Hello,

We make shop equipment for pharmacies and sell it through dealers, who also service it. They keep asking for something that greets customers and hands out samples and small gifts. Please design a wheeled service robot in the form of an assistant holding a tray. We expect to sell 150 a year.

It should stand 1.5 m tall and carry 10 kg on the tray, which needs room for a 400 x 250 mm box at a height between 800 and 1,050 mm. Aisles are tight: at most 620 mm wide, and able to turn round within a 1,100 mm circle. Two people lift it into a van, so no more than 70 kg.

It works indoors on smooth, level floors, with slopes up to 2 % and sills up to 5 mm. It travels at 0.7 m/s and finds its way without marks or wires in the floor. With a full tray it must stop within 300 mm, even if its power fails. The emergency stop should follow EN ISO 13850. A shop day is ten hours, about half of it driving.

Our charging dock is for 24 V and has two sprung pins, 74 mm apart and 90 mm above the floor. Pharmacies will dress the robot in an ordinary white coat, and staff must still reach its controls. Dealers must be able to change batteries and fuses without undressing it.

The factory cost should stay under 4,000 euros, with tooling that 150 a year can repay.

We have a general metal and plastics workshop with machining, sheet work, welding, casting, printing and painting. Regular suppliers do mouldings of all kinds, extrusions, rubber, springs, gears, circuit boards and sewing.

Regards,
Product management

## Design

**What the shop floor asks**

The rated load is 10 kg in the middle of the tray, 271 mm ahead of the wheel axis: 100 N x 0.271 m = 27 N m trying to tip the figure forward. My mass target is 56 kg, but the groups of pieces add up to about 62 kg. I therefore size the drive for 62 kg empty and 72 kg loaded.

**1. Turning within 1,100 mm: driven wheels in the middle**

Two driven wheels, 360 apart, stand at the middle of the base, with two casters ahead and two behind. The robot turns about the wheels' midpoint. The farthest point is the tray's front corner, 488 mm away, so the circle is about 980 mm. With the driven wheels on the rear casters' line, 179 further back, that corner would be 651 mm away and the circle 1,300 mm.

**2. Keeping the driven wheels on the floor**

With all six wheels rigid, front casters on a 5 mm sill would lift the middle of the base by 2.7 mm and the driven wheels would hang. Each driven wheel therefore sits on a sprung swing arm with 9 mm of travel up and down.

- The spring (wire 2, mean diameter 23, 9 coils) has 1.45 N/mm and is shortened by 46 mm, which gives 67 N. Levers of 170 and 115 mm make that 99 N at the tyre. The motor and arm bring it to nearly 130 N.
- The pivot is only 38 mm above the floor, so braking takes just 38/115, a third of its own force, off the tyre's load.

**3. Drive and braking**

Bought 24 V hub motors with 130 mm tyres and a 5:1 gear stage give 4 N m rated and 8 N m peak.

- 105 rpm gives 0.71 m/s.
- Rated thrust is 2 x 4 / 0.065 = 123 N. A 2 % slope takes 14 N.
- Braking at 2 m/s² takes 72 x 2 = 144 N, or 4.7 N m per wheel. That is above the rating but below the peak, for 0.36 s.

The stop button has two normally closed contacts. One drops the drive relay. The other drops relays that take the motors off their drivers and short them through resistors, so loss of power also brakes the robot.

**4. Ten hours: lead-acid, used as ballast**

Two 12 V, 26 Ah blocks hold 624 Wh. Four fifths of that, divided by a mean of 48 W (38 standing, 58 driving), gives 10.4 hours. A 20 Ah pair would give 8. Lithium would be lighter, but the cost aim favours lead, and its weight is useful here: 14 kg placed 135 mm behind the axis cancels about 70 % of the tray's moment.

**5. Holding the tray: a steel skeleton and fixed arms**

The brief asks for no gestures. Moving arms would need shoulder drives that hold 14 N m each all day, so the arms are rigid. Load-bearing plastic shells would creep, and the tray's height would depend on glued seams. Steel carries everything instead:

- Tray bars, 40 x 4: the front one takes 53 N in the middle of a 332 mm span, which gives 41 MPa.
- Arm tubes, 20 x 3: 13.6 N m / 597 mm³ = 23 MPa.
- Spine, 25 x 25 x 2: 27 N m / 1,187 mm³ = 23 MPa.
- Below the waist, four 20 mm square posts run down to a 6 mm floor plate and are braced at the upper deck.

All this is low against the 235 MPa yield of S235.

**6. A skin that 150 a year can pay for**

Injection moulds for shells this large wouldn't be repaid. The skirt, torso, arms and head are vacuum-formed ABS halves, which ask for draft, rounded edges and ribs behind the seams. The base takes knocks and has a deep slot, so it is one rotationally moulded polyethylene shell. Its size scatters by about 3 mm, so its lower brackets slide and its lower screw holes are 10 mm for M4.

**7. Seeing without marks in the floor**

A laser scanner looks out through a slot 32 mm high, centred 192 mm up, with about 220 degrees of view. One range sensor under the tray's front edge looks ahead for counters that the scanner passes beneath. A second looks down at the floor before the base. Two ultrasonic sensors watch behind while it backs onto the dock. The dock contacts are strips of 60 x 20, so the pins may arrive nearly 30 mm off to the side.

**8. Controls through a coat**

The touch screen, stop button and power button are grouped on the back. The coat is bought with a 220 mm square window cut in its back and bound, which leaves all three free. The hem ends at 370 mm, above the battery door.

**9. Cables**

Signals and supplies climb a rear post to a plug at the waist. The network cable uses the other rear post, and the range sensors' cable the front ones. The motor cables leave through the hollow axles. The hand sensors' wires lie in conduit, because the arms are bonded shut.

**Making**

- Floor plate, decks and brackets: laser-cut steel, bent where needed, then powder-coated or zinc-plated.
- Posts, spine and arm cores: sawn or bent tube, welded to laser-cut plates.
- Pillars, pins and bushes: turned.
- Base shell: rotationally moulded, then routed from its top flange.
- Battery door, body shells, tray and visor: vacuum-formed, trimmed and drilled.
- Ear pods: printed in nylon powder, because they have undercuts and no tool to repay.
- Bought: motors, casters, batteries, drivers, computer, screen, sensors, switchgear and clothes.

**Assembly and service**

1. Bolt casters, forks and sprung drives to the floor plate.
2. Add the speaker and scanner, then pillars and decks with their electronics and most of the base wiring.
3. Lower the post frame through the decks and lay the cables that run past it.
4. Lower the base shell over the chassis and slide its brackets out to the wall.
5. Slide in the battery pack; fit the dock block and door.
6. Bolt on the upper frame, buttons and screen, then the skirt.
7. Fit the arms, head bracket, torso and head; dress it; fit the tray.

To change the batteries, a dealer removes four door screws, two dock screws and two pack screws, unplugs the pack, slides it out and unscrews its lid. The fuses and breaker are behind the same door.

**Check against the brief**

- Height 1,500 mm: met, the crown of the head is at 1,500.
- Width 620 mm: met, about 555 over the sleeves. The base, now about 535, may grow to 620 with its contact strips.
- Turning circle 1,100 mm: met, about 980, which leaves 60 all round for the tray's contact strips and stop button.
- Mass 70 kg: about 62 by estimate, over my own 56; to be weighed. That leaves 8 kg for the larger base, the brakes, the contact strips, the second stop button, lifting grips and any larger batteries, whose weight has still to be added up. Grips for the two people who lift it aren't in the model yet; they must be fixed to the steel frame.
- Tray: met. Its floor is 919 mm up, between the 800 and 1,050 asked for, with 456 x 302 flat; a 400 x 250 box rests on the four screw heads.
- Payload 10 kg: the steel sections worked out above hold it; welds and screws are to be tested.
- Speed 0.7 m/s: met, 0.71.
- Stop within 300 mm: about 130 on a floor with good grip and 165 on smooth tiles (friction 0.5). With the power gone it isn't shown: 250 is my estimate until the resistors are worked out, and on a 2 % slope they only slow it, so coming to rest there takes the brakes named below. The margin against tipping is thin: with a full tray I expect the rear casters to lift at 160 N of braking, against the 144 N used. Down a 2 % slope it becomes 144 + 14 = 158 N, and a box standing 26 mm forward of the middle takes 5 N off the 160, so there they lift. The larger base must cure this, and then be tested.
- Ten hours, half driving: not shown yet. New batteries give 10.4, but that margin of 4 % rests on estimated consumption, which must be measured. Ageing will use it up, and the current of the holding brakes has still to come out of it. Driving without a halt gives 8.6. Aged to 80 %, the blocks give 624 x 0.8 x 0.8 = 400 Wh of the 480 needed. Two of the five standing hours must then be spent on the dock, which brings 144 Wh at 24 V and 3 A; whether it gives 3 A at a voltage that suits lead-acid, and whether the robot may stand there in shop hours, is to be checked with the buyer.
- Slope 2 %: met on thrust, missed standing still with the power gone: nothing holds it there until it has the brakes named below.
- Sills of 5 mm: missed from rest on smooth tiles, otherwise to be tested. A 50 mm caster against a square 5 mm edge needs 0.75 of its load as push, about 200 N for the front pair with a full tray. The motors' peak gives 246 N, but on smooth tiles (friction 0.5) the tyres grip only about 155 N, so sills there must be taken rolling. The driven wheels' springs must be of 2.2 mm wire, 1.46 times as stiff, which raises the load on each tyre from 130 to about 175 N. The tyres then grip about 210 N and the front pair needs about 165, to be worked out again at the final weight.
- Navigation without marks: to be tested.
- Greeting customers: loudspeaker, lit eyes and hand sensors are drawn; what it says and when has still to be programmed.
- Dock pins and 24 V: met, with strips centred 74 mm apart and 90 mm up, and two 12 V blocks in series.
- Controls through the coat: missed with an ordinary coat as sold, which covers them; met once the window has been cut in its back. To ask the buyer: is that coat acceptable, or must the controls move to the tray?
- Batteries and fuses with the coat on: met, the door ends at 355 mm, below the hem at 370.
- EN ISO 13850: missed, as the only stop button is on the back. A second, in series, must go at the tray's front edge, clear of the coat, where a customer can see and reach it. Its mount, and the way of its leads past the bonded arms, have to be worked out; then the whole stop function is to be assessed.
- Cost under 4,000 euros: not costed; parts, labour and tooling must be added up before release. Lead-acid batteries, formed shells, cut sheet steel and bought hub motors serve it.

The weak spots are my trade-offs. The narrow base means that a side push of about 70 N at the shoulder overturns it when empty: its weight about the outer casters, helped by the sprung wheel outside them, gives (608 N x 0.125 m + 130 N x 0.055 m) / 1.18 m. Against that, and against tipping under braking, the casters must stand further out and forward on a larger base, within the width and turning circle asked for. How far has to be worked out with the stiffer springs and the brakes, since both make it tip forward sooner. On the present base the springs' extra 90 N, 0.174 m behind the front casters' contact, would take 16 N m off what holds the rear casters down. With the centre of gravity about 0.5 m up, these would lift at 160 - 16 / 0.5 = 128 N of braking, below the 144 N used, so the springs have to wait for the base. There is no holding brake, so ramps and stairs are walled off in its map. Each driven wheel needs a spring-applied brake of about 1 N m: the pair holds 2 x 1 / 0.065 = 31 N, twice what a 2 % slope takes at 70 kg with a full tray, and the robot can still be pushed. The brakes draw current as long as it drives, and ten hours leave only (499 - 480) / 5 = 3.8 W for the pair. Whether that is enough, or the batteries must grow, has to be worked out. There is no bumper, so it backs at no more than 0.1 m/s. Contact strips round base and tray must trip the stop circuit.

The model below has none of these changes yet. It can't be released without the larger base, stiffer springs, brakes, contact strips, second stop button and lifting grips.

design.py (build123d, millimetres) builds the pieces and their assembly, and ends with product, the parts list, where each made piece names the folder of its shop programs. Its other words: bodies: what moves as one, the first standing still; joins: how the copies of a body hold; joints: a tree, each at 0 in the pose drawn; stops: copies that meet at the end of a range; couples: gears, screws, belts and cables; rolls: how it runs on the floor; springs: their two ends; order: each copy with the way it comes from, and how far; show: about six seconds of the product at work; along: threaded on before the wire is fixed; carries: the load of its use; yearly: how many are made in a year; spec: the ratings, loads, sizes and flows of such a product; drives: what moves each axis; tools: tool points with their payload; unit: two parts of one bought reducer or screw; harnesses: wires and cables with their ends, holds and runs, cut to length. Part 1 of 4:

FILE: design.py
"""Tray-carrying service robot: a rigid mannequin on a sprung two-wheel base. It faces -y; +x is its left hand."""

import math
from bisect import bisect
from functools import cache, partial
from itertools import accumulate

from build123d import *


SIDES = (1, -1)  # left, right
FRONT, REAR = -1, 1
UP = (Align.CENTER, Align.CENTER, Align.MIN)
DOWN = (Align.CENTER, Align.CENTER, Align.MAX)
FLIP = Rot(180, 0, 0)
CLEAR = {3: 3.4, 4: 4.5, 5: 5.5, 6: 6.6, 8: 9}  # clearance holes, ISO 273
PLATE_BREAK = 0.3  # chamfer on the cut edges of floor plate and tray bars; left undrawn
CLINCH_HOLE = {3: 4.2, 4: 5.4}  # for clinch nuts
STANDOFF_D, STANDOFF_HIGH, GROMMET_HOLE = {3: 4.2, 4: 7.1}, 8, 28
WASHER = {4: (12, 4.3, 1), 8: (23, 8.4, 4), "wide": (20, 4.3, 1.25)}  # ISO 7093, DIN 6340, mudguard washer
DOWEL_D, DOWEL_LONG, DOWEL_SLIP = 6, 12, 6.1  # ISO 2338 m6: pressed into a reamed hole below, free in a drilled one above


def paired(*spots):
    return [(s * x, y) for x, y in spots for s in SIDES]


def circle_of(diameter, count, first=0):
    return [(diameter / 2 * math.cos(a := math.radians(first + 360 * k / count)), diameter / 2 * math.sin(a)) for k in range(count)]


WALL, LINING, GLUE, LACQUER = 3, 2, 0.1, 0.12  # shells, strips bonded inside them, bond line, room for paint and scatter under screw heads
BOND = 0.15  # bond line on faces that are left as formed: the arms' seams, and the tape under the tray's band
SEAM = 0.15  # each screwed shell stands this far off its parting plane
HEM_GAP, WAIST_GAP = 2, 1  # the skirt hangs from its waist screws, clear of base and torso
RIDGE, RIDGE_FADE = 0.01, 0.2  # full sections rise a little toward the seam, which gives them draft
HEM_Z, WAIST_Z, NECK_TOP, NECK_R = 375, 905, 1272, 47
SHOULDER_X = 130  # the plane where torso and arm meet
# Base, skirt and torso: height, half width, depth in front and behind, fullness in front and behind (2 is an ellipse)
BODY = ((0, 269, 261, 261, 3, 2.4), (90, 264, 256, 256, 3, 2.4), (190, 252, 244, 244, 3, 2.4), (290, 235, 228, 228, 3, 2.4), (380, 218, 211, 211, 3, 2.4),
        (600, 178, 171, 166, 2.9, 2.3), (760, 147, 138, 132, 2.7, 2.3), (860, 128, 113, 111, 2.5, 2.4), (915, 120, 103, 103, 2.4, 2.4), (945, 120, 103, 103, 2.4, 2.4),
        (1010, 127, 117, 99, 2.7, 2.7), (1065, 133, 126, 98, 2.8, 2.8), (1110, 138, 112, 94, 2.7, 2.7), (1145, 143, 86, 80, 2.4, 2.4), (1166, 138, 64, 64, 2.2, 2.2),
        (1181, 106, 54, 54, 2.1, 2.1), (1192, 66, 49, 49, 2, 2), (1208, 49, NECK_R, NECK_R, 2, 2), (1230, NECK_R, NECK_R, NECK_R, 2, 2), (1290, NECK_R, NECK_R, NECK_R, 2, 2))
ARM_X = 166  # parting plane of an arm's halves
# Arm, from shoulder to fingertips: y and z of its inner line, y and z of its outer line, reach toward the body and away from it, fullness
ARM = ((-6, 1175, 5, 1175, 9, 5, 2), (-22, 1172, 19, 1172, 32, 17, 2), (-40, 1160, 38, 1160, 60, 31, 2.1), (-54, 1138, 49, 1138, 76, 39, 2.2), (-59, 1105, 50, 1105, 78, 41, 2.3),
       (-55, 1060, 46, 1060, 49, 41, 2.3), (-47, 1000, 43, 1000, 33, 39, 2.3), (-43, 945, 41, 935, 33, 39, 2.2), (-45, 920, 38, 880, 33, 38, 2.2), (-53, 908, 14, 842, 32, 38, 2.2),
       (-68, 904, -40, 833, 31, 39, 2.2), (-120, 905, -115, 840, 32, 40, 2.2), (-200, 905, -200, 852, 27, 36, 2.2), (-255, 906, -255, 860, 23, 35, 2.2), (-295, 909, -295, 860, 27, 54, 2.4),
       (-330, 910, -330, 864, 29, 58, 2.5), (-362, 910, -362, 872, 27, 50, 2.5), (-384, 909, -384, 882, 20, 34, 2.3), (-394, 904, -394, 891, 11, 17, 2.1), (-396, 900, -396, 896, 4, 6, 2))
BASE_WALL, BASE_FOOT, BASE_EDGE, BASE_RIM = 4, 22, 5, 3  # wall, gap to the floor, radii of its lower and upper edge
BASE_MOUTH, BASE_FLANGE = 6.8, 33.5  # what is left of its floor and its top
SLOT_Z, SLOT_HIGH, SLOT_BACK, SLOT_DRAFT, SLOT_ROOT, SLOT_LIP = 192, 32, -110, 1, 6, 6
HATCH_Z, HATCH_WIDE, HATCH_HIGH, HATCH_CORNER, HATCH_GAP = 585, 190, 270, 25, 0.8
HATCH_TAB, HATCH_TAB_R, LEDGE_Z, TONGUE_X, TAB_RISE = (24, 32), 160, (500, 665), 50, 7
LOCK_Z, LOCK_D, LOCK_FLATS, LOCK_LONG, LOCK_REACH = 700, 16, 14, 14, 33
DOOR_WIDE, DOOR_Z, DOOR_GAP = 260, (62, 355), 2.5  # for battery pack, fuse and breaker
VENTS, VENT_D = [(x, z) for z in (495, 510, 525, 630, 645, 660) for x in range(-60, 61, 15)], 6
RIB_WIDE, RIB_DEEP, STRIP_WIDE, STRIP_DEEP = 10, 6, 25, 10  # ribs and strips behind the seams
FLANK_RIB_Z, SHOULDER_RIB_Z, STRIP_Z, STRIP_SCREW_Z, STRIP_SCREW_Y = (936, 1015), (1175, 1226), (405, 870), (490, 640, 790), 7
# Head: radius and height, from the neck to the crown
HEAD = ((36, 1238), (66, 1259), (90, 1283), (109, 1313), (120, 1345), (123, 1375), (120, 1405), (107, 1442), (83, 1473), (46, 1494), (0, 1500))
HEAD_R, HEAD_Z = HEAD[5]
VISOR_Z, VISOR_WIDE, VISOR_HIGH, VISOR_BULGE, VISOR_CORNER, VISOR_T, VISOR_GAP = 1370, 190, 118, 11, 20, 2, 0.4
MASK_LAP, MASK_BACK = 8, -42
EYE_X, EYE_Z, EYE_D = 45, 1367, 20
EAR_Z, EAR_ANGLE, EAR_WALL, EAR_STUD, EAR_BARB = 1382, 99, 2, 10, 0.8
EAR_BORE, EAR_SLIT, EAR_PRONG = 5.5, 2.5, 26  # bore and slit leave the stud's two prongs with edges 1 thick
EAR = ((56, 108), (46, 121), (34, 136), (21, 148), (0, 154))  # radius, distance from the head's axis
EAR_RIM, EAR_RIM_RISE = 101, 2.5  # the pod ends in a blunt edge on this circle, which lies so far above its axis
TRAY_WIDE, TRAY_DEEP, TRAY_HIGH, TRAY_WALL, TRAY_CORNER, TRAY_EDGE, TRAY_DRAFT = 476, 322, 30, 4, 18, 8, 4
TRAY_Y, TRAY_Z = -271, 915
BAND_T, BAND_HIGH, BAND_DROP, BAND_SEAM = 0.8, 21, 1.5, 0.5  # the bright band round the tray, in halves that meet at its sides
BAND_END, BAND_EDGE = 1.5, 0.3  # radii of its corners, and of its outer edges, which are brushed round
GIFT_WIDE, GIFT_DEEP, GIFT_LOW, GIFT_HIGH, GIFT_Y = 180, 100, 45, 75, -192

# ---- Coat: height, half width, depth in front and behind, fullness, depth of the folds. Its drape is even
CLOTH, LAYER = 1, 1.1
BODICE = ((930, 284, 102, 109, 2.5, 34), (948, 277, 108, 109, 2.5, 34), (1010, 255, 130, 108, 2.7, 34), (1070, 234, 133, 106, 2.8, 30), (1115, 219, 110.3, 101, 2.8, 20), (1150, 207, 88, 76.8, 2.8, 8),
          (1172, 185.5, 68, 68, 2.8, 0), (1185, 140, 59, 59, 2.5, 0), (1198, 84, 55, 55, 2.1, 0), (1212, 58, 53, 53, 2, 0), (1232, 55, 53, 53, 2, 0))
TAIL = ((350, 236, 226, 226, 3, 4), (570, 213, 188, 184, 2.9, 5), (700, 186, 162, 156, 2.8, 4), (800, 169, 138, 133, 2.6, 3), (835, 145, 126, 123, 2.5, 1),
        (865, 131, 117, 115, 2.5, 0), (905, 126, 108, 109, 2.7, 0), (948, 126, 108, 106, 5, 0), (970, 126, 108, 106, 5, 0))
COLLAR = ((1190, 99, 74, 70), (1212, 73, 62, 61), (1232, 57, 55, 56))
COAT_HEM, COAT_WAIST, COAT_BACK_TOP, COAT_FOLDS = 370, 948, 920, 11
NECKLINE, LAPEL_SLANT, LAPEL_POINT = 26, 32, (88, 1148)  # degrees; the lapel's point along the neckline and in height
TAIL_OPENING, TAIL_SEAM, TAIL_LAP = 53, 35, 40
# Alteration: a square window is cut out of the bought coat's back, on its middle, and all four edges are bound with sewn bias tape.
COAT_WINDOW, BINDING = 220, 12  # it leaves screen, power button and stop button free
YOKE_WIDE, YOKE_Z, COLLAR_Z, COLLAR_FRONT = 226, (COAT_BACK_TOP + COAT_WINDOW, 1216), (1196, 1226), -42
COLLAR_NOTCH, COLLAR_LEAF = 5, 56  # the collar's ends lie on the chest, above the lapels
POCKET_X, POCKET_Z, POCKET_WELT = (54, 114), (982, 1042), 18
PLACKET_X, PLACKET_Z, COAT_BUTTON_Z, COAT_BUTTON_D = (-28, 28), (COAT_WAIST + 2, 1006), 990, 15
ARMPIT_X, ARMPIT_Z = 130.5, 1005
SCARF_Z, SCARF_WIDE, SCARF_TILT, KERCHIEF_TOP = 1196, 20, 28, 1248

# ---- Chassis
FLOOR_Z, FLOOR_T, DECK_T = 69, 6, 2
FLOOR_TOP, MID_Z, TOP_Z = FLOOR_Z + FLOOR_T, 275, HEM_Z - BASE_WALL - DECK_T
MID_TOP, TOP_TOP = MID_Z + DECK_T, TOP_Z + DECK_T
FLOOR_PLAN, MID_PLAN, TOP_PLAN = (250, -242, 242, 172, 212), (220, -100, 218, 20, 185), (208, -100, 201, 30, 176)  # half width, front, rear, front and rear radius
WHEEL_WELL, LEAD_WELL = ((100, 214), (-80, 78)), ((50, 110), (-20, 20))
PILLARS, PILLAR_AF, PILLAR_TAP, PILLAR_STUD = paired((88, -87), (142, 132)), 13, 14, 11
POST_X, POST_Y, POST, POST_WALL, POST_PLAY = 65, 40, 20, 1.5, 5
POSTS, POST_FOOT, POST_PILOT, POST_SPIGOT = paired((POST_X, -POST_Y), (POST_X, POST_Y)), 8, 13, 4
BRACE, BRACE_SCREWS = (32, 112, 3), [(0, 14), (0, -14)]
MID_HOLES, TOP_HOLES, WAIST_HOLES = paired((48, -74), (98, 0), (104, 152)), paired((48, -74), (118, 88)), paired((42, 0))
PLATE_T, WAIST_T, WAIST_PLAN, WAIST_BOLTS, SLEEVE_D, SLEEVE_WALL, SLEEVE_LONG = 4, 6, (218, 184, 76), paired((62, -66), (62, 66)), 34, 2, 16
WAIST_DOWELS, NECK_DOWELS = [(0, 72), (0, -72)], paired((25, 0))
SPINE, SPINE_WALL, GUSSET = 25, 2, (40, 45)
NECK_Z, NECK_T, NECK_BOLTS, COLUMN_D, COLUMN_WALL, COLUMN_FOOT_D, NECK_NOTCH = 1256, 8, circle_of(60, 4, 45), 30, 2.5, 76, (38, 10)
HEAD_PLATE_R, HEAD_SCREWS = 111, (83, 113, -83, -113)
SHOULDER_Z, SHOULDER_T, FLANGE_X, FLANGE, FLANGE_BOLTS, FLANGE_DOWELS = 1132, 8, 76, (50, 62, 6), paired((16, -21), (16, 21)), [(0, 21), (0, -21)]
CORE_D, CORE_WALL, CORE_BEND, CORE_X, CORE_Z, CORE_END, CORE_SLOT = 20, 3, 40, 63, 886, -356, 12
FLANGE_Z = SHOULDER_Z - math.sqrt(CORE_D ** 2 - CORE_SLOT ** 2) / 2 - FLANGE[2]  # the core lies in its flange's slot
TRAY_POSTS, TRAY_POST_D, TRAY_POST_PIN, BAR_LONG, BAR_WIDE = (-195, -338), 12, 8, 420, 40
TRAY_SPIGOT, BAR_SLOT, TRAY_HOLE = 3.5, 2, 6.5
PADS, PAD_T = ((0, 990, 0, 31, 37), (-140, CORE_Z, 90, 26, 34)), 10  # y, z, turn, reach toward the body and away from it

# ---- Running gear
TRACK, WHEEL_D, TYRE_WIDE, HUB_D, GEAR_RATIO = 360, 130, 44, 104, 5
AXLE_Z, AXLE_D, AXLE_FLATS, AXLE_SHOULDER, AXLE_END = WHEEL_D / 2, 12, 10, 30, 56  # the last two from the wheel's middle
SWING_T, SWING_ANGLE = 8, 4.5
SWING_X = TRACK / 2 - AXLE_SHOULDER - SWING_T / 2
PIVOT_Y, PIVOT_Z, PIN_D, PIN_PLAY = -115, 38, 10, 0.03  # so low a pivot changes the tyre's load by only a third of its thrust
BOSS_D, BOSS_LONG, BUSH_D, BUSH_LONG, BUSH_FLANGE, BUSH_PRESS, BUSH_PLAY = 22, 40, 12, 12, 1.5, 0.1, 0.16  # pressing closes the bore to 0.06 of play
FORK_IN, FORK_T, FORK_WIDE, FORK_SCREWS = 43.6, 4, 40, paired((13, -11), (13, 11))
CLIP_GROOVE, CLIP_T, CLIP_AT, PIN_LONG = 8, 1, FORK_IN / 2 + FORK_T + 0.3, 60
SPRING_X, SPRING_Y, SEAT_Z, SEAT_WIDE, SEAT_INBOARD = 125, 55, 54, 32, 16
SPRING_D, SPRING_WIRE, SPRING_COILS, SPRING_FREE, SPRING_FITTED = 25, 2, 9, 106, 60  # 1.5 N/mm: 130 N at the tyre with the motor's weight; the casters keep the rest
SPRING_Z = SEAT_Z + PLATE_T
BRIDGE_Z, BRIDGE_T, BRIDGE_WIDE, BRIDGE_TOE, BRIDGE_SCREWS = SPRING_Z + SPRING_FITTED, 6, 38, 66, [(45, 10), (45, -10)]
BUMP, DROOP, BUFFER_D = 14.1, 13.7, 18  # travel at the spring
CASTERS, CASTER_D, CASTER_TRAIL, CASTER_PLATE, CASTER_SCREWS = paired((120, -194), (128, 179)), 50, 20, 3, paired((19, -19), (19, 19))
CASTER_TURNS = (0, 0, 20, -20)  # the rear plates' screws pass between those of the brackets above

# ---- Electrics
BATTERY, BATTERY_GAP, BATTERY_Y, TERMINAL = (181, 77, 171), 0.5, 135, (78, -26, 161)
BOX_T, BOX_PLAY, LID_PLAY, LID_SCREW_X, LID_WIDE, LID_EDGE = 1.5, 4, 6.5, 108, 60, 12
LID_PAD, SIDE_PAD, SIDE_PAD_Z = (100, 50, 10), (60, 18, 6), (15, 120)  # foam takes up 2 more or less on each size of a battery
BOX_WIDE, BOX_TOE, BOX_HIGH, CRADLE_HIGH = 96, 40, BOX_T + BATTERY[2] + LID_PLAY, 25
SLED_T, SLED_WIDE, SLED_SCREWS = 3, 176, paired((79, 91))
PACK_FUSE, PACK_FUSE_Z, PACK_FUSE_EAR = (30, 32, 14), 226, 8  # its body hangs so far under its stud
DOCK_Y, DOCK, DOCK_SCREWS, DOCK_GAP = 244, (136, 28, 26), paired((37, -9)), 2.5
CONTACT_X, CONTACT, CONTACT_STUDS, CONTACT_NUT, LUG_T = 37, (60, 20, 2), (-15, 15), 3.2, 1  # the strips stand 4 proud of the door; the inner stud takes the lead
SCANNER_Y, SCANNER_Z, SCANNER, SCANNER_HOLE, SCANNER_SCREWS, STAND_SCREWS = -200, 135, (50, 50, 70), 76, paired((18, 0)), paired((48, 0))
SPEAKER_Y, SPEAKER_D, SPEAKER_SCREWS, SPEAKER_TAGS = -135, 56, paired((27, -27), (27, 27)), (31, 0, 10)
PORT_Z, PORT_D, PORT_SETBACK, PORT_SCREWS, SONARS, SOCKET = 110, 18, 20, [(-22, 8), (-22, -8)], (143, -143), -124
SONAR_TOE, SONAR_NOSE, SONAR_PROUD, SONAR_WINDOW = 10, 36, 5, 30  # both look back and so many degrees inward: their cones meet 160 behind the base
BRACKET_T, BRACKET_WIDE, BRACKET_STOUT, BRACKET_FOOT, BRACKET_SCREW, BRACKET_NUT, BRACKET_HIGH = 2, 14, 20, 33, 18, 13, 20
TAB, SKIRT_TAB, TAB_WINDOW, TAB_PLAY = 5.9, 9, 6, 0.15  # a tab at its heel clocks each shell bracket in a window of its plate
# The base shell's brackets hang under the floor plate. They go in after the shell, and slide in slots up to its wall, which scatters by 3 each way.
# Two of them only stand behind its nose, and take a bump before the scanner does
SLIDER_WIDE, SLIDER_FOOT, SLIDER_SCREWS, SLIDER_TRAVEL = 28, 44, [(-30, 7), (-30, -7)], 8
SKIRT_LEAN = 10.5
# Shell brackets: lean of the upright, height of the foot, standing (1) or hanging (-1), wall held, places in degrees from the front
BRACKETS = {"base": (-3, FLOOR_Z, -1, BASE_WALL, (70, -70, 108, -108, 10, -10)), "skirt": (SKIRT_LEAN, TOP_Z + STANDOFF_HIGH, 1, WALL, (70, -70, 105, -105, 155, -155)),
            "door": (SKIRT_LEAN, MID_TOP, 1, BASE_WALL, (152, -152)), "sill": (4, FLOOR_TOP, 1, BASE_WALL, (154, -154)),
            # A straight driver passes the arms to these screws, which lie under the coat
            "waist": (-12, WAIST_Z - WAIST_T, -1, WALL, (25, -25, 155, -155)), "torso": (0, WAIST_Z + WAIST_T, 1, WALL, (64, -64, 116, -116))}
SCREEN, SCREEN_Y, SCREEN_Z, SCREEN_GLASS, VESA = (190, 146, 34), 68, 1058, (163, 122), paired((37.5, -37.5), (37.5, 37.5))  # VESA 75
BUTTON_Y, BUTTON_Z, BUTTON_X, BUTTON_T, STOP_HOLE, POWER_HOLE, STOP_CAP, POWER_CAP = 91, 952, 26, 3, 22.3, 19.2, 40, 22
TOUCH, TOUCH_AT, TOUCH_SCREWS = (75, 72, 24), (218, -217, 858), paired((24, 20))
RANGER, RANGER_SCREWS, RANGER_TILT, RANGER_LEG, RANGER_SEAT = (34, 16, 13), paired((23, 0)), 35, 22, 14  # one looks ahead, one down at the floor before the base
LOOKOUT_Y, LOOKOUT_LEG, LOOKOUT_SEAT = -398, 16, 8  # the first sits under the tray's front edge, which leaves its whole field free
SONAR_LONG, SOCKET_LONG, STOP_LONG, POWER_LONG = 30, 18, 42, 34  # behind their panels
FOOT_T = 3  # mounting flange of the bought units
DRIVER, DRIVERS, DRIVER_SCREWS = (76, 118, 26), paired((166, 0)), paired((28, -65), (28, 65))
CONVERTER, CONVERTERS, CONVERTER_SCREWS = (46, 32, 18), paired((118, 98)), paired((28, 0))
COMPUTER, COMPUTER_AT, COMPUTER_SCREWS = (124, 96, 38), (0, 108), paired((68, -32), (68, 32))
AMPLIFIER, AMPLIFIER_AT, AMPLIFIER_SCREWS = (50, 64, 20), (-126, -26), [(0, 38), (0, -38)]
IMU, IMU_AT, IMU_SCREWS = (36, 36, 12), (0, -20), paired((23, 0))
RAIL_Y, RAIL_LONG, RAIL_HIGH, RAIL_SCREWS, MODULE = 138, 48, 7.5, [(0, 14), (0, -14)], (82, 17.8, 66)  # rail 35 x 7.5, EN 60715
MODULES, RAIL_FEET = ("Fuse holder", "Breaker", "Drive relay"), paired((48, 34))  # stacked from the bracket's foot up, facing the door
MOUNT, MOUNT_HIGH, LINK_X = 19, 4.5, 62  # self-adhesive mounts for cable ties; where the range sensors' link crosses the front bar
BOARD_T, BOARD_CORNER = 1.6, 2
POWER_BOARD, POWER_AT, POWER_SCREWS = (168, 78), (0, 93), [*paired((66, -34), (66, 34), (64, 87)), (0, 0)]
POWER_WING = (44, 111)  # two wings pass the rail's modules and bring the blade fuses to the door
BRAKE_BOARD, BRAKE_AT, BRAKE_SCREWS = (100, 92), (0, -2), [*paired((45, -41), (45, 41)), (0, -4)]
CONTROL_BOARD, CONTROL_AT, CONTROL_SCREWS = (76, 116), (128, -4), paired((33, -53), (33, 53))
EYE_BOARD, EYE_Y, EYE_SCREWS = (124, 34), -88, paired((20, HEAD_Z - EYE_Z))
# Sockets: plug, mouth, the way the plug comes out, the way of its pins; and each plug's width, height and depth in its socket
X, Y, Z, NX, NY, NZ = (1, 0, 0), (0, 1, 0), (0, 0, 1), (-1, 0, 0), (0, -1, 0), (0, 0, -1)
PLUGS = {"MR30": (11.7, 5.5, 6), "XT30": (10.2, 5.2, 6), "JST PH 3": (7.8, 4.5, 4.5), "JST PH 7": (15.8, 4.5, 4.5), "JST XH 2": (7.3, 5.7, 5), "JST XH 3": (9.8, 5.7, 5), "JST XH 4": (12.3, 5.7, 5),
         "JST GH 4": (6.2, 4.2, 3), "JST VH 2": (7.9, 8.5, 7), "JST VH 4": (15.8, 8.5, 7), "RJ45": (11.7, 6.6, 13), "USB-A": (12, 4.5, 12), "micro USB": (6.9, 1.8, 6), "jack": (3.5, 3.5, 14), "barrel": (5.5, 5.5, 9.5)}
SOCKETS = {"Driver": {"motor": ("MR30", (0, -12, 30), Z, Y), "sensors": ("JST PH 7", (0, 12, 30), Z, Y), "supply": ("XT30", (0, 46, 30), Z, Y),
                      "can in": ("JST XH 3", (18, -46, 30), Z, X), "can out": ("JST XH 3", (-18, -46, 30), Z, X)},
           "Converter": {"plug": ("JST VH 4", (0, 0, 24), Z, Y)},
           "Computer": {"supply": ("barrel", (63, 2, 20), X, Y), "control": ("USB-A", (63, 28, 20), X, Y), "audio": ("jack", (-63, 10, 20), NX, Y),
                        "scanner": ("USB-A", (24, -49, 24), NY, X), "screen": ("RJ45", (-24, -49, 24), NY, X)},
           "Amplifier": {"supply": ("JST XH 2", (12, 0, 24), Z, Y), "speaker": ("JST VH 2", (0, -20, 26), Z, Y), "audio": ("jack", (-8, 18, 21), Z, X)},
           "Inertial sensor": {"plug": ("JST XH 4", (0, 0, 16), Z, Y)},
           "Range sensor": {"left": ("JST GH 4", (18, 0, 9), X, Y), "right": ("JST GH 4", (-18, 0, 9), NX, Y)},
           "Laser scanner": {"plug": ("micro USB", (8, 26, 10), Y, X)},
           "Screen": {"supply": ("JST XH 2", (-72, -40, -4), NZ, X), "net": ("RJ45", (72, -20, -1), NZ, X)},
           "Hand sensor": {"plug": ("JST PH 3", (0, -26, -1), NZ, X)}}


# ---------------------------------------------------------------- lofted skins
@cache
def slopes_of(rows):
    steps = [math.dist(a, b) for a, b in zip(rows, rows[1:])]
    rates = [[(v - u) / h for u, v in zip(a, b)] for a, b, h in zip(rows, rows[1:], steps)]
    middle = [[2 * p * q / (p + q) if p * q > 0 else 0 for p, q in zip(a, b)] for a, b in zip(rates, rates[1:])]
    return [0, *accumulate(steps)], [rates[0], *middle, rates[-1]]


def row_at(rows, share):
    """The row at that share of the way, on curves that pass through the given rows and never overshoot them."""
    run, slopes = slopes_of(rows)
    k = min(max(bisect(run, share * run[-1]) - 1, 0), len(rows) - 2)
    h = run[k + 1] - run[k]
    t = (share * run[-1] - run[k]) / h
    return [(1 + 2 * t) * (1 - t) ** 2 * a + t * (1 - t) ** 2 * h * p + t * t * (3 - 2 * t) * b + t * t * (t - 1) * h * q for a, b, p, q in zip(rows[k], rows[k + 1], slopes[k], slopes[k + 1])]


def share_at(rows, z):
    low, high = 0, 1
    for _ in range(30):
        middle = (low + high) / 2
        low, high = (middle, high) if row_at(rows, middle)[0] < z else (low, middle)
    return low


def oval(angle, fullness):
    """A point of the unit section; the angle runs from the front toward the left hand."""
    u, v = math.sin(math.radians(angle)), -math.cos(math.radians(angle))
    r = (abs(u) ** fullness + abs(v) ** fullness) ** (-1 / fullness)
    return u * r, v * r


def on_body(share, angle, half=None):
    """A half that is named runs on smoothly past the seam."""
    z, wide, front, back, *fullness = row_at(BODY, share)
    u, v = oval(angle, fullness[math.cos(math.radians(angle)) < 0])
    ridge = RIDGE * (fullness[0] - 2) * (1 - math.tanh((half * v if half else abs(v)) / RIDGE_FADE))
    return Vector(wide * u * (1 + ridge), (back if v > 0 else front) * v, z)


ON_HALF = {half: partial(on_body, half=half) for half in (FRONT, REAR)}


def on_arm(share, angle):
    y0, z0, y1, z1, inward, outward, fullness = row_at(ARM, 1 - share)
    u, v = oval(angle, fullness)
    return Vector(ARM_X + (outward if u > 0 else inward) * u, (y0 + y1 + (y1 - y0) * v) / 2, (z0 + z1 + (z1 - z0) * v) / 2)


def on_bodice(share, angle):
    z, wide, front, back, fullness, fold = row_at(BODICE, share)
    u, v = oval(angle, fullness)
    past = abs(wide * u) - SHOULDER_X  # a crease parts chest and sleeve
    crease = fold * (0.8 * math.exp(-(past / 22) ** 2) + 0.4 * (1 + math.tanh(past / 25)))
    return Vector(wide * u, (back - 0.7 * crease if v > 0 else front - crease) * v, z)


def on_tail(share, angle):
    z, wide, front, back, fullness, fold = row_at(TAIL, share)
    u, v = oval(angle, fullness)
    wave = fold * math.cos(math.radians(COAT_FOLDS * angle))
    return Vector((wide + wave) * u, ((back if v > 0 else front) + wave) * v, z)


def on_collar(share, angle):
    z, wide, front, back = row_at(COLLAR, share)
    u, v = oval(angle, 2)
    return Vector(wide * u, (back if v > 0 else front) * v, z)


def normal_of(form, share, angle):
    return (form(share, angle + 0.5) - form(share, angle - 0.5)).cross(form(share + 1e-3, angle) - form(share - 1e-3, angle)).normalized()


@cache
def skin(form, inset, facing, rings, spokes, start=0, end=1, span=220):
    """The solid whose face lies that far inside the form, lofted through sections that span so many degrees about the way it faces."""
    sections, angles = [], [facing + span * (k / spokes - 0.5) for k in range(spokes + (span < 360))]
    for i in range(rings):
        share = start + (end - start) * i / (rings - 1)
        points = [form(share, a) - normal_of(form, share, a) * inset for a in angles]
        if i in (0, rings - 1):  # the end sections are flat
            way, middle = (form(share, 90) - form(share, 270)).cross(form(share, 180) - form(share, 0)).normalized(), sum(points, Vector()) / len(points)
            points = [p - way * (p - middle).dot(way) for p in points]
        line = Edge.make_spline(points, periodic=span == 360, parameters=list(range(spokes + 1)))
        sections.append(Wire([line] if span == 360 else [line, Edge.make_line(points[-1], points[0])]))
    return Solid.make_loft(sections)


def skirt_body(inset, half):
    return skin(ON_HALF[half], inset, 90 + 90 * half, 36, 26, share_at(BODY, HEM_Z - 30), share_at(BODY, WAIST_Z + 30))


def torso_body(inset, half):
    return skin(ON_HALF[half], inset, 90 + 90 * half, 48, 26, start=share_at(BODY, WAIST_Z - 30))


def arm_body(inset, half):
    return skin(on_arm, inset, 90 * half, 90, 18)


def between(x=(-1600, 1600), y=(-1600, 1600), z=(0, 1600)):
    return Solid.make_box(x[1] - x[0], y[1] - y[0], z[1] - z[0], Plane((x[0], y[0], z[0])))


def half_of(half, gap=SEAM):
    """The span in y of the front (-1) or rear (1) half."""
    return sorted((half * gap, half * 600))


def outward(angle):
    return Vector(math.sin(math.radians(angle)), -math.cos(math.radians(angle)), 0)


@cache
def head_line(inset):
    line = Edge.make_spline([Vector(r, 0, z) for r, z in HEAD], [Vector(0.86, 0, 0.5), Vector(-1, 0, 0)])
    points = [line @ (k / 24) + (line % (k / 24)).cross(Vector(0, 1, 0)) * inset for k in range(25)]
    return Edge.make_spline(points, [line % 0, line % 1])


@cache
def head_body(inset, half=-1):
    line = head_line(inset)
    foot = Vector(0, 0, (line @ 0).Z)
    profile = Face(Wire([line, Edge.make_line(line @ 1, foot), Edge.make_line(foot, line @ 0)]))
    return Solid.revolve(profile.rotate(Axis.Z, -90 * half), 360, Axis.Z)


def door_body(inset):
    return skin(on_body, inset, 180, 14, 20, 0, share_at(BODY, HEM_Z + 20), 180)


@cache
def base_body(inset):
    """The closed base with its scanner slot, or the room that far inside it."""
    rise = 200 * math.tan(math.radians(SLOT_DRAFT))
    with BuildPart() as base:
        add(skin(on_body, inset, 0, 14, 40, 0, share_at(BODY, HEM_Z + 20), 360))
        add(between(z=(BASE_FOOT + inset, HEM_Z - inset)), mode=Mode.INTERSECT)
        fillet(base.faces().sort_by(Axis.Z)[0].edges(), BASE_EDGE - inset)
        if not inset:
            fillet(base.faces().sort_by(Axis.Z)[-1].edges(), BASE_RIM)
        with BuildSketch(Plane.YZ) as slot:
            low, high = SLOT_Z - SLOT_HIGH / 2 - inset, SLOT_Z + SLOT_HIGH / 2 + inset
            Polygon((SLOT_BACK + inset, low), (SLOT_BACK + inset, high), (SLOT_BACK - 200, high + rise), (SLOT_BACK - 200, low - rise), align=None)
            fillet(slot.vertices().group_by(Axis.X)[-1], SLOT_ROOT + inset)
        extrude(amount=300, both=True, mode=Mode.SUBTRACT)
        lips = [e for e in base.faces().sort_by(SortBy.AREA)[-1].edges() if SLOT_Z - SLOT_HIGH < (box := e.bounding_box()).min.Z and box.max.Z < SLOT_Z + SLOT_HIGH]
        fillet(lips, SLOT_LIP - inset)
    return base.part


def visor_outline(grow=0):
    x, z = VISOR_WIDE / 2, VISOR_HIGH / 2
    with BuildSketch() as outline:
        with BuildLine():
            for s in SIDES:
                ThreePointArc((s * (x - VISOR_BULGE), VISOR_Z - z), (s * x, VISOR_Z), (s * (x - VISOR_BULGE), VISOR_Z + z))
                Line((VISOR_BULGE - x, VISOR_Z + s * z), (x - VISOR_BULGE, VISOR_Z + s * z))
        make_face()
        fillet(outline.vertices(), VISOR_CORNER)
        if grow:
            offset(amount=grow)
    return outline.sketch


def body_spot(z, angle, inset=0):
    """The point at that height, that far inside base, skirt or torso, and the way outward there."""
    share = share_at(BODY, z + inset * normal_of(on_body, share_at(BODY, z), angle).Z)
    way = normal_of(on_body, share, angle)
    return on_body(share, angle) - way * inset, way


def body_plan(z, inset):
    """The outline of the body at that height, drawn in by so much."""
    spots = [body_spot(z, angle) for angle in range(0, 360, 9)]
    points = [Vector(p.X, p.Y) - Vector(way.X, way.Y).normalized() * inset for p, way in spots]
    return Face(Wire([Edge.make_spline(points, periodic=True)]))


def head_spot(z, angle, inset):
    """The point of the head at that height, that far inside it, and the way outward there."""
    line, low, high = head_line(inset), 0, 1
    for _ in range(24):
        middle = (low + high) / 2
        low, high = (middle, high) if (line @ middle).Z < z else (low, middle)
    return outward(angle) * (line @ low).X + Vector(0, 0, z), outward(angle) * (line % low).Z - Vector(0, 0, (line % low).X)


def facing(point, way):
    """A place whose z axis points that way and whose x axis is level."""
    return Plane(point, Vector(Z).cross(Vector(way)), way).location


def tray_walls(inset, past=0):
    """The solid that the tray's leaning walls bound, so far inside them."""
    slope = math.tan(math.radians(TRAY_DRAFT))
    with BuildPart() as body:
        for z in (inset, TRAY_HIGH + past):
            less = inset * math.hypot(1, slope) + (TRAY_HIGH - z) * slope
            with BuildSketch(Plane.XY.offset(z)):
                Rectangle(TRAY_WIDE - 2 * less, TRAY_DEEP - 2 * less)
        loft(ruled=True)
        fillet(body.edges().group_by(Axis.Z)[1], TRAY_CORNER - inset)
    return body.part


def tray_body(inset, past=0):
    """The tray's outside, or its hollow, which may run past the rim."""
    with BuildPart() as body:
        add(tray_walls(inset, past))
        fillet(body.edges().group_by(Axis.Z)[0], TRAY_EDGE - inset)
    return body.part


# ---------------------------------------------------------------- places
def level(spots, z, origin=(0, 0)):
    return [Pos(origin[0] + x, origin[1] + y, z) for x, y in spots]


def each(places, spots):
    return [place * spot for place in places for spot in spots]


def plan_of(places):
    return [(place.position.X, place.position.Y) for place in places]


def upright_of(lean):
    """Where a shell bracket's nut meets the shell; z points outward."""
    return Rot(0, -lean, 0) * Pos(0, 0, BRACKET_NUT) * Rot(0, 90, 0)


def bracket_at(point, way, lean, stands, gap):
    way = Vector(way.X, way.Y).normalized()
    place = Plane((0, 0, 0), way, (0, 0, stands)).location
    return Pos(point - way * gap - (place * upright_of(lean)).position) * place


BRACKET_AT, NUT_AT, SHELL_SCREW_AT = {}, {}, {}
for kind, (lean, foot, stands, wall, angles) in {**BRACKETS, "head": (0, HEAD_Z - BRACKET_NUT, 1, WALL, HEAD_SCREWS)}.items():
    spot_on, sag = head_spot if kind == "head" else body_spot, {"head": 0.5, "waist": 0.5, "skirt": 0.4, "base": 0.4, "torso": 0.4}.get(kind, 0.35)  # a flat upright spans the shell's curve
    BRACKET_AT[kind] = [bracket_at(*spot_on(foot + stands * upright_of(lean).position.Z, angle, wall), lean, stands, sag) for angle in angles]
    NUT_AT[kind] = each(BRACKET_AT[kind], [upright_of(lean) * Pos(0, 0, -BRACKET_T) * FLIP])
    room = 0.2 if kind == "torso" else LACQUER  # the torso's screws sit on its steepest formed walls
    SHELL_SCREW_AT[kind] = each(BRACKET_AT[kind], [upright_of(lean) * Pos(0, 0, wall + sag + room)])
SKIRT_WASHER_AT, SHELL_SCREW_AT["skirt"] = SHELL_SCREW_AT["skirt"], each(SHELL_SCREW_AT["skirt"], [Pos(0, 0, WASHER[4][2])])
NUT_AT["base"], BASE_WASHER_AT = NUT_AT["base"][:4], SHELL_SCREW_AT["base"][:4]
SHELL_SCREW_AT["base"] = each(BASE_WASHER_AT, [Pos(0, 0, WASHER["wide"][2])])
BRACKET_AT["eye"] = [Pos(x, EYE_Y, HEAD_Z - BRACKET_NUT) * Rot(0, 0, -90) for x, _ in EYE_SCREWS]
NUT_AT["eye"] = each(BRACKET_AT["eye"], [upright_of(0) * Pos(0, 0, -BRACKET_T) * FLIP])
FOOT_AT = {kind: each(places, level(SLIDER_SCREWS if kind == "base" else [(-BRACKET_SCREW, 0)], BRACKET_T)) for kind, places in BRACKET_AT.items()}
SHELL_SCREW_AT["neck"] = [facing((0, half * (NECK_R + LACQUER), NECK_Z + NECK_T / 2), (0, half, 0)) for half in (FRONT, REAR)]


def on_half(places, half):
    return [place for place in places if place.position.Y * half > 0]


def seam_screw_at(z, side, half):
    point, way = body_spot(z, side * 90, -LACQUER)
    return facing((point.X, half * STRIP_SCREW_Y, z), Vector(way.X, 0, way.Z).normalized())


def hatch_tab_at(x, z):
    _, wide, *_, fullness = row_at(BODY, share_at(BODY, z))
    u = x / (wide - WALL)
    return facing(*body_spot(z, math.degrees(math.atan2(u, -(1 - abs(u) ** fullness) ** (1 / fullness))), WALL + GLUE))


def port_at(angle, setback, aim=None):
    """A port's bracket, so far behind the base's outside; it is square to the wall unless it is aimed."""
    point, way = body_spot(PORT_Z, angle)
    way = Vector(way.X, way.Y).normalized() if aim is None else outward(aim)
    return Plane(Vector(point.X, point.Y, FLOOR_TOP) - way * setback, way, Z).location


def across(x, y, z):
    """A place on each side, its z axis pointing outward."""
    return [Plane((s * x, y, z), (0, s, 0), (s, 0, 0)).location for s in SIDES]


PORT_BRACKET_AT = [*(port_at(angle, SONAR_NOSE - SONAR_PROUD, 180 + s * SONAR_TOE) for s, angle in zip(SIDES, SONARS)), port_at(SOCKET, PORT_SETBACK)]
PORT_AT = each(PORT_BRACKET_AT, [facing((0, 0, PORT_Z - FLOOR_TOP), X)])
EYE_AT = [facing(*head_spot(EYE_Z, s * math.degrees(math.asin(EYE_X / HEAD_R)), WALL - VISOR_T)) for s in SIDES]
EAR_AT = [facing((0, 0, EAR_Z), outward(s * EAR_ANGLE)) for s in SIDES]
LOCK_AT = facing(*body_spot(LOCK_Z, 180, -LACQUER))
WHEEL_AT, PIVOT_AT = across(TRACK / 2, 0, AXLE_Z), across(SWING_X, PIVOT_Y, PIVOT_Z)
FORK_AT, FORK_DROP = each(level(paired((SWING_X, PIVOT_Y)), FLOOR_Z), [FLIP]), FLOOR_Z - PIVOT_Z
SPRINGS = paired((SPRING_X, SPRING_Y))
BRIDGE_AT = each(level(SPRINGS, FLOOR_TOP), [Rot(0, 0, 90)])
CASTER_AT = level(CASTERS, FLOOR_Z)
CASTER_PLATE_AT = [at * Rot(0, 0, turn) for at, turn in zip(CASTER_AT, CASTER_TURNS)]
SLED_AT = Pos(0, BATTERY_Y, FLOOR_TOP)
BOX_AT = SLED_AT * Pos(0, 0, SLED_T)
BATTERY_AT = [BOX_AT * Rot(0, 0, turn) * Pos(0, -(BATTERY[1] + BATTERY_GAP) / 2, BOX_T) for turn in (0, 180)]
CONTACT_AT = [facing((s * CONTACT_X, DOCK_Y + DOCK[1] / 2, FLOOR_TOP + DOCK[2] / 2 + 2), Y) for s in SIDES]
STUD_AT = [Pos(s * x, 0, 0) * at for x in CONTACT_STUDS for s, at in zip(SIDES, CONTACT_AT)]
FLANGE_AT = [Pos(s * FLANGE_X, 0, FLANGE_Z) * Rot(0, 0, 90 - 90 * s) for s in SIDES]
BRACE_AT = level(paired((POST_X, 0)), TOP_TOP)
LOOKOUT_AT, RANGER_BRACKET_AT = (Pos(0, y, TRAY_Z - PLATE_T) * Rot(0, 0, 90) for y in (LOOKOUT_Y, TRAY_POSTS[0]))
RANGER_LEGS = [Pos(x, 0, -BRACKET_T / 2) * Rot(0, slope, 0) for x, slope in ((BRACKET_T / 2, 90), (BAR_WIDE / 2, RANGER_TILT))]
RANGER_SEATS = [leg * Plane((seat, 0, -BRACKET_T / 2), NY, NZ).location for leg, seat in zip(RANGER_LEGS, (LOOKOUT_SEAT, RANGER_SEAT))]
RANGER_AT = [at * seat for at, seat in zip((LOOKOUT_AT, RANGER_BRACKET_AT), RANGER_SEATS)]
TRAY_SPOTS = paired(*((ARM_X, y) for y in TRAY_POSTS))
SCREEN_AT, STOP_AT, POWER_BUTTON_AT = (facing(spot, Y) for spot in ((0, SCREEN_Y, SCREEN_Z), (BUTTON_X, BUTTON_Y, BUTTON_Z), (-BUTTON_X, BUTTON_Y, BUTTON_Z)))
HAND_SENSOR_AT, SCANNER_AT, SPEAKER_AT = across(*TOUCH_AT), Pos(0, SCANNER_Y, SCANNER_Z), Pos(0, SPEAKER_Y, FLOOR_TOP) * Rot(0, 0, 180)
DRIVER_AT, CONVERTER_AT = level(DRIVERS, MID_TOP), level(CONVERTERS, MID_TOP)
EYE_BOARD_AT = facing((0, EYE_Y, EYE_Z), NY)
CHEEK_OUT, CRADLE_IN = BATTERY[0] / 2 + BOX_PLAY + BOX_T, BATTERY[1] + BATTERY_GAP / 2 + BOX_PLAY
SIDE_PAD_AT = each([BOX_AT], [*(facing((0, s * CRADLE_IN, SIDE_PAD_Z[0]), (0, -s, 0)) for s in SIDES),
                              *(facing((s * (CHEEK_OUT - BOX_T), 0, z), (-s, 0, 0)) for s in SIDES for z in SIDE_PAD_Z)])
CAM_WASHER_AT = LOCK_AT * Pos(0, 0, -LOCK_LONG - BRACKET_T) * FLIP
PACK_FUSE_AT = facing((-CHEEK_OUT, BATTERY_Y, PACK_FUSE_Z), NX)
RAIL_UP = BRACKET_T + 1.5 * MODULE[1]
RAIL_AT = Pos(0, RAIL_Y, MID_TOP + RAIL_UP) * Rot(-90, 0, 0)
MODULE_AT = {module: RAIL_AT * Pos(0, (1 - k) * MODULE[1], RAIL_HIGH) for k, module in enumerate(MODULES)}
MIDDLE_UNITS = plan_of(each(DRIVER_AT, level(DRIVER_SCREWS, 0)) + each(CONVERTER_AT, level(CONVERTER_SCREWS, 0)))
TOP_UNITS = plan_of(level(COMPUTER_SCREWS, 0, COMPUTER_AT) + level(AMPLIFIER_SCREWS, 0, AMPLIFIER_AT) + level(IMU_SCREWS, 0, IMU_AT))
RAIL_FEET_AT = level(RAIL_FEET, MID_TOP + BRACKET_T, (0, RAIL_Y))
HEAD_PLATE_Z = HEAD_Z - BRACKET_NUT - PLATE_T

# Small standard parts: for each piece, its uses and their places. Screws go in with medium threadlocker; those that touch plastics have a nylon patch instead
HARDWARE = {
    "Cap screw M4x30": {"dock": level(DOCK_SCREWS, FLOOR_TOP + DOCK[2], (0, DOCK_Y))},
    "Cap screw M5x8": {"casters": each(CASTER_PLATE_AT, each(level(CASTER_SCREWS, -CASTER_PLATE), [FLIP])), "sled": each([BOX_AT], level(SLED_SCREWS, 0))},
    "Cap screw M5x10": {"forks": each(FORK_AT, level(FORK_SCREWS, FORK_T))},
    "Cap screw M5x12": {"column": level(NECK_BOLTS, NECK_Z + NECK_T + PLATE_T), "bridges": each(BRIDGE_AT, level(BRIDGE_SCREWS, BRIDGE_T))},
    "Cap screw M6x12": {"pillar feet": each(level(PILLARS, FLOOR_Z), [FLIP]), "pillar heads": level(PILLARS, TOP_TOP),
                        "waist flange": level(WAIST_BOLTS, WAIST_Z + WAIST_T),
                        **{f"shoulder {k}": each([at], level(FLANGE_BOLTS, FLANGE[2])) for k, at in enumerate(FLANGE_AT, 1)}},
    "Cap screw M8x20": {"posts": each(level(POSTS, FLOOR_Z - WASHER[8][2]), [FLIP])},
    "Washer M8": {"post washers": each(level(POSTS, FLOOR_Z), [FLIP])},
    "Washer M4": {"cam washer": [CAM_WASHER_AT], "front hem": on_half(SKIRT_WASHER_AT, FRONT), "back hem": on_half(SKIRT_WASHER_AT, REAR)},
    "Wide washer": {"base washers": BASE_WASHER_AT},
    "Dowel": {"waist dowels": level(WAIST_DOWELS, WAIST_Z - WAIST_T), "neck dowels": level(NECK_DOWELS, NECK_Z), "shoulder dowels": each(FLANGE_AT, level(FLANGE_DOWELS, -SHOULDER_T))},
    "Seam screw": {f"{name} seam": [seam_screw_at(z, s, half) for s in SIDES for z in STRIP_SCREW_Z] for name, half in (("front", FRONT), ("back", REAR))},
    "Pan screw M3x6": {"scanner": each([SCANNER_AT], each(level(SCANNER_SCREWS, -BRACKET_T), [FLIP])), "rail": each([RAIL_AT], level(RAIL_SCREWS, 1)),
                       "brake board": level(BRAKE_SCREWS, MID_Z + STANDOFF_HIGH + BOARD_T, BRAKE_AT),
                       "power board": level(POWER_SCREWS, MID_Z + STANDOFF_HIGH + BOARD_T, POWER_AT), "control board": level(CONTROL_SCREWS, TOP_Z + STANDOFF_HIGH + BOARD_T, CONTROL_AT)},
    "Pan screw M3x8": {"middle units": level(MIDDLE_UNITS, MID_TOP + FOOT_T), "top units": level(TOP_UNITS, TOP_TOP + FOOT_T),
                       **{f"range sensor {k}": each([at], level(RANGER_SCREWS, FOOT_T)) for k, at in enumerate(RANGER_AT, 1)}},
    "Button screw M4x6": {**{f"{kind} feet": FOOT_AT[kind] for kind in ("base", "sill", "door", "waist", "torso", "head", "eye")}, "ports": each(PORT_BRACKET_AT, level(PORT_SCREWS, BRACKET_T)),
                          "stand": level(STAND_SCREWS, FLOOR_TOP + BRACKET_T, (0, SCANNER_Y)), "speaker": level(SPEAKER_SCREWS, FLOOR_TOP + BRACKET_T, (0, SPEAKER_Y)),
                          "screen": each([SCREEN_AT], each(level(VESA, -BRACKET_T), [FLIP])), "hand sensors": each(HAND_SENSOR_AT, each(level(TOUCH_SCREWS, -BRACKET_T), [FLIP])),
                          "rail feet": RAIL_FEET_AT, "lid": each([BOX_AT], level(paired((LID_SCREW_X, 0)), BOX_HIGH + BRACKET_T)), "eye board": each([EYE_BOARD_AT], level(EYE_SCREWS, BOARD_T))},
    "Button screw M4x8": {"cam": [CAM_WASHER_AT * Pos(0, 0, WASHER[4][2])], "skirt feet": FOOT_AT["skirt"], "braces": each(BRACE_AT, level(BRACE_SCREWS, BRACE[2]))},
    "Button screw M4x10": {"base shell": SHELL_SCREW_AT["base"], "door": SHELL_SCREW_AT["sill"] + SHELL_SCREW_AT["door"],
                           **{f"{shell} {name}": on_half([at for kind in kinds for at in SHELL_SCREW_AT[kind]], half) for name, half in (("front", FRONT), ("back", REAR))
                              for shell, kinds in (("skirt", ("skirt", "waist")), ("torso", ("torso", "neck")), ("head", ("head",)))}},
    "Button screw M5x16": {"tray": level(TRAY_SPOTS, TRAY_Z + TRAY_WALL)},
    "Clinch nut M3": {"middle unit nuts": each(level(MIDDLE_UNITS, MID_Z), [FLIP]), "top unit nuts": each(level(TOP_UNITS, TOP_Z), [FLIP]),
                      "rail nuts": each([RAIL_AT], each(level(RAIL_SCREWS, -BRACKET_T), [FLIP]))},
    "Clinch nut M4": {**{f"{kind} nuts": places for kind, places in NUT_AT.items()}, "deck nuts": each(BRACE_AT, each(level(BRACE_SCREWS, -DECK_T), [FLIP])),
                      "middle deck nuts": each(level(plan_of(FOOT_AT["door"] + RAIL_FEET_AT), MID_Z), [FLIP]),
                      "box nuts": each([BOX_AT], each(level(paired((LID_SCREW_X, 0)), BOX_HIGH - BOX_T), [FLIP]))},
    "Standoff M3": {"power standoffs": level(POWER_SCREWS, MID_Z, POWER_AT), "brake standoffs": level(BRAKE_SCREWS, MID_Z, BRAKE_AT), "control standoffs": level(CONTROL_SCREWS, TOP_Z, CONTROL_AT)},
    "Standoff M4": {"skirt standoffs": level(plan_of(FOOT_AT["skirt"]), TOP_Z)},  # they carry the skirt's brackets through the base shell's flange, which is not clamped
    "Grommet": {"middle grommets": level(MID_HOLES, MID_Z), "top grommets": level(TOP_HOLES, TOP_Z)},
    "Tie mount": {"Battery cheek-1": [facing((CHEEK_OUT, BATTERY_Y, PACK_FUSE_Z), X)], "Middle deck-1": level([(100, -58), (0, -62), (-100, -58)], MID_TOP),
                  "Upper deck-1": level([(0, -56), (-37, 8), (37, 8)], TOP_TOP) + each(level(paired((118, 58)), TOP_Z), [FLIP]), "Spine-1": [Plane((0, -SPINE / 2, 1070), Z, NY).location],
                  "Tray bar-2": [Plane((LINK_X, TRAY_POSTS[1], TRAY_Z - PLATE_T), Y, NZ).location]},
    "Hatch tab": {"ledges": [hatch_tab_at(*spot) for z in LEDGE_Z for spot in paired((HATCH_WIDE / 2, z))], "keeper": [hatch_tab_at(0, HATCH_Z + HATCH_HIGH / 2 + TAB_RISE)],
                  "tongues": [hatch_tab_at(*spot) for spot in paired((TONGUE_X, HATCH_Z - HATCH_HIGH / 2 + TAB_RISE))]},
    "Skirt bracket": {f"{kind} brackets": BRACKET_AT[kind] for kind in ("skirt", "door")},

    "Square bracket": {f"{kind} brackets": BRACKET_AT[kind] for kind in ("torso", "head", "eye")},
}
USE = {use: places for uses in HARDWARE.values() for use, places in uses.items()}


def places_of(piece):
    return [place for places in HARDWARE[piece].values() for place in places]


def spots_of(*uses):
    return [spot for use in uses for spot in plan_of(USE[use])]


def copies_for(*wanted):
    return [f"{piece}-{k}" for want in wanted for piece, uses in HARDWARE.items() for k, use in enumerate((use for use, places in uses.items() for _ in places), 1) if use == want]


def pierce(spots, diameter):
    """Round holes in the open sketch."""
    with Locations(*spots):
        Circle(diameter / 2, mode=Mode.SUBTRACT)


def bore(places, diameter, reach=12):
    """Holes in the open part, reaching so far to both sides of each place."""
    with Locations(*places):
        Cylinder(diameter / 2, 2 * reach, mode=Mode.SUBTRACT)


def other_hand(shape):
    with BuildPart() as piece:
        add(shape)
        mirror(about=Plane.YZ, mode=Mode.REPLACE)
    return piece.part


# ---------------------------------------------------------------- shells
SHELL_HOLE, HEM_HOLE, SEAM_HOLE, SEAM_PILOT, SAWN = 5, 7, 3.5, 2.2, 0.1  # for M4; for M4 under a washer; for the seam screws; what a hole saw cuts oversize
FLOAT_HOLE = 10  # the base shell hangs by its flange, so its lower screws float by 3 each way
BASE_HOLES = [(BASE_WASHER_AT, FLOAT_HOLE), (FOOT_AT["skirt"], STANDOFF_D[4] + 1.9), ([PORT_AT[2] * Pos(0, 0, PORT_SETBACK)], 26),
              ([Pos(0, SCANNER_Y, SLOT_Z - SLOT_HIGH / 2 - BASE_WALL) * FLIP], SCANNER_HOLE)]
SKIRT_HOLES = {half: [(on_half(SHELL_SCREW_AT["waist"], half), SHELL_HOLE), (USE[f"{name} hem"], HEM_HOLE), (USE[f"{name} seam"], SEAM_HOLE)] for name, half in (("front", FRONT), ("back", REAR))}
BUTTON_HOLES = [([STOP_AT * Pos(0, 0, 10)], STOP_CAP + 2 + SAWN), ([POWER_BUTTON_AT * Pos(0, 0, 10)], POWER_CAP + 2 + SAWN)]
POST_HOLES = {s: ([Pos(s * ARM_X, y, TRAY_Z - 8) for y in TRAY_POSTS], TRAY_POST_D + 2) for s in SIDES}
HAND_LEAD_HOLES = {s: ([Pos(s * ARM_X, TOUCH_AT[1], CORE_Z - 32) * FLIP], 10) for s in SIDES}
RANGE_LEAD_HOLE = ([facing((26 - ARM_X, TOUCH_AT[1], CORE_Z - 7), X)], 10)


def base_openings():
    """What is routed out of the base shell's floor and top; the top's flange clears the rear pillars' screws."""
    with BuildSketch() as neck:
        add(body_plan(HEM_Z, BASE_FLANGE))
        with Locations(*PILLARS[2:]):
            Circle(9)
    return {BASE_FOOT: body_plan(BASE_FOOT, BASE_MOUTH), HEM_Z: neck.sketch.face()}


def doorway():
    with BuildSketch() as outline:
        with Locations((0, sum(DOOR_Z) / 2)):
            RectangleRounded(DOOR_WIDE + 2 * DOOR_GAP, DOOR_Z[1] - DOOR_Z[0] + 2 * DOOR_GAP, 3.2)
    return outline.sketch


def sonar_windows():
    with BuildSketch() as outline:
        with Locations(*((x, PORT_Z) for x, _ in plan_of(each(PORT_AT[:2], [Pos(0, 0, SONAR_NOSE - SONAR_PROUD - 2 * BASE_WALL)])))):
            Circle(SONAR_WINDOW / 2)
    return outline.sketch


def make_base_shell():
    with BuildPart() as shell:
        add(base_body(0))
        add(base_body(BASE_WALL), mode=Mode.SUBTRACT)
        for z, opening in base_openings().items():
            extrude(Pos(0, 0, z) * opening, BASE_WALL + 1, both=True, mode=Mode.SUBTRACT)
        for opening in (doorway(), sonar_windows()):
            extrude(Plane.XZ * opening, 300, dir=Y, mode=Mode.SUBTRACT)
        for places, diameter in BASE_HOLES:
            bore(places, diameter)
    return shell.part


def dock_window():
    with BuildSketch() as outline:
        with Locations((0, FLOOR_TOP + DOCK[2] / 2)):
            RectangleRounded(DOCK[0] + 2 * DOCK_GAP, DOCK[2] + 2 * DOCK_GAP, 3.2)
    return outline.sketch


def make_battery_door():
    with BuildPart() as door:
        add(door_body(0))
        add(between((-DOOR_WIDE / 2, DOOR_WIDE / 2), half_of(REAR), DOOR_Z), mode=Mode.INTERSECT)
        add(door_body(BASE_WALL), mode=Mode.SUBTRACT)
        extrude(Plane.XZ * dock_window(), 300, dir=Y, mode=Mode.SUBTRACT)
        bore(USE["door"], SHELL_HOLE)
    return door.part


def hatch_outline(grow=0):
    with BuildSketch() as outline:
        with Locations((0, HATCH_Z)):
            RectangleRounded(HATCH_WIDE + 2 * grow, HATCH_HIGH + 2 * grow, HATCH_CORNER + grow)
    return outline.sketch


def screen_window():
    with BuildSketch() as outline:
        with Locations((0, SCREEN_Z)):
            RectangleRounded(SCREEN[0] + 2, SCREEN[1] + 2, 9)
    return outline.sketch


def make_skirt_front():
    with BuildPart() as shell:
        add(skirt_body(0, FRONT))
        add(between(y=half_of(FRONT), z=(HEM_Z + HEM_GAP, WAIST_Z - WAIST_GAP)), mode=Mode.INTERSECT)
        add(skirt_body(WALL, FRONT), mode=Mode.SUBTRACT)
        for places, diameter in SKIRT_HOLES[FRONT]:
            bore(places, diameter)
    return shell.part


def make_skirt_back():
    with BuildPart() as shell:
        add(skirt_body(0, REAR))
        add(between(y=half_of(REAR), z=(HEM_Z + HEM_GAP, WAIST_Z - WAIST_GAP)), mode=Mode.INTERSECT)
        add(skirt_body(WALL, REAR), mode=Mode.SUBTRACT)
        extrude(Plane.XZ * hatch_outline(HATCH_GAP), 300, dir=Y, mode=Mode.SUBTRACT)
        for places, diameter in SKIRT_HOLES[REAR]:
            bore(places, diameter)
    return shell.part


def lock_hole():
    """A double D, whose flats hold the barrel against the key."""
    with BuildSketch() as outline:
        with Locations((0, LOCK_Z - 0.3)):
            Circle(LOCK_D / 2 + 0.4)
            Rectangle(LOCK_FLATS + 0.3, 2 * LOCK_D, mode=Mode.INTERSECT)
        fillet(outline.vertices(), 3.2)
    return outline.sketch


def make_hatch():
    with BuildPart() as hatch:
        add(skirt_body(0, REAR))
        with BuildSketch(Plane.XZ):
            add(hatch_outline())
            add(lock_hole(), mode=Mode.SUBTRACT)
            pierce(VENTS, VENT_D)
        extrude(amount=-300, mode=Mode.INTERSECT)
        add(skirt_body(WALL, REAR), mode=Mode.SUBTRACT)
    return hatch.part


def make_hatch_tab():
    """Curved to the skirt's inside; z points outward."""
    turn = math.degrees(HATCH_TAB[0] / HATCH_TAB_R)
    with BuildPart() as tab:
        with BuildSketch(Plane.XZ):
            with BuildLine():
                CenterArc((0, -HATCH_TAB_R), HATCH_TAB_R - LINING / 2, 90 - turn / 2, turn)
            trace(line_width=LINING)
        extrude(amount=HATCH_TAB[1] / 2, both=True)
    return tab.part


ARMHOLE_DEEP = 8


def armhole(half, side):
    """Routed along the middle of the wall, it leaves a blunt edge where the shoulder's plane grazes the torso."""
    frame = Plane.YZ.offset(side * (SHOULDER_X - SEAM))
    return section(torso_body(WALL / 2, half), frame, mode=Mode.PRIVATE).face()


def torso_half(half):
    with BuildPart() as shell:
        add(torso_body(0, half))
        add(between((SEAM - SHOULDER_X, SHOULDER_X - SEAM), half_of(half), (WAIST_Z + SEAM, NECK_TOP)), mode=Mode.INTERSECT)
        add(torso_body(WALL, half), mode=Mode.SUBTRACT)
        for side in SIDES:
            extrude(armhole(half, side), ARMHOLE_DEEP, both=True, mode=Mode.SUBTRACT)
    return shell.part


def make_torso_front():
    with BuildPart() as shell:
        add(torso_half(FRONT))
        bore(USE["torso front"], SHELL_HOLE)
    return shell.part
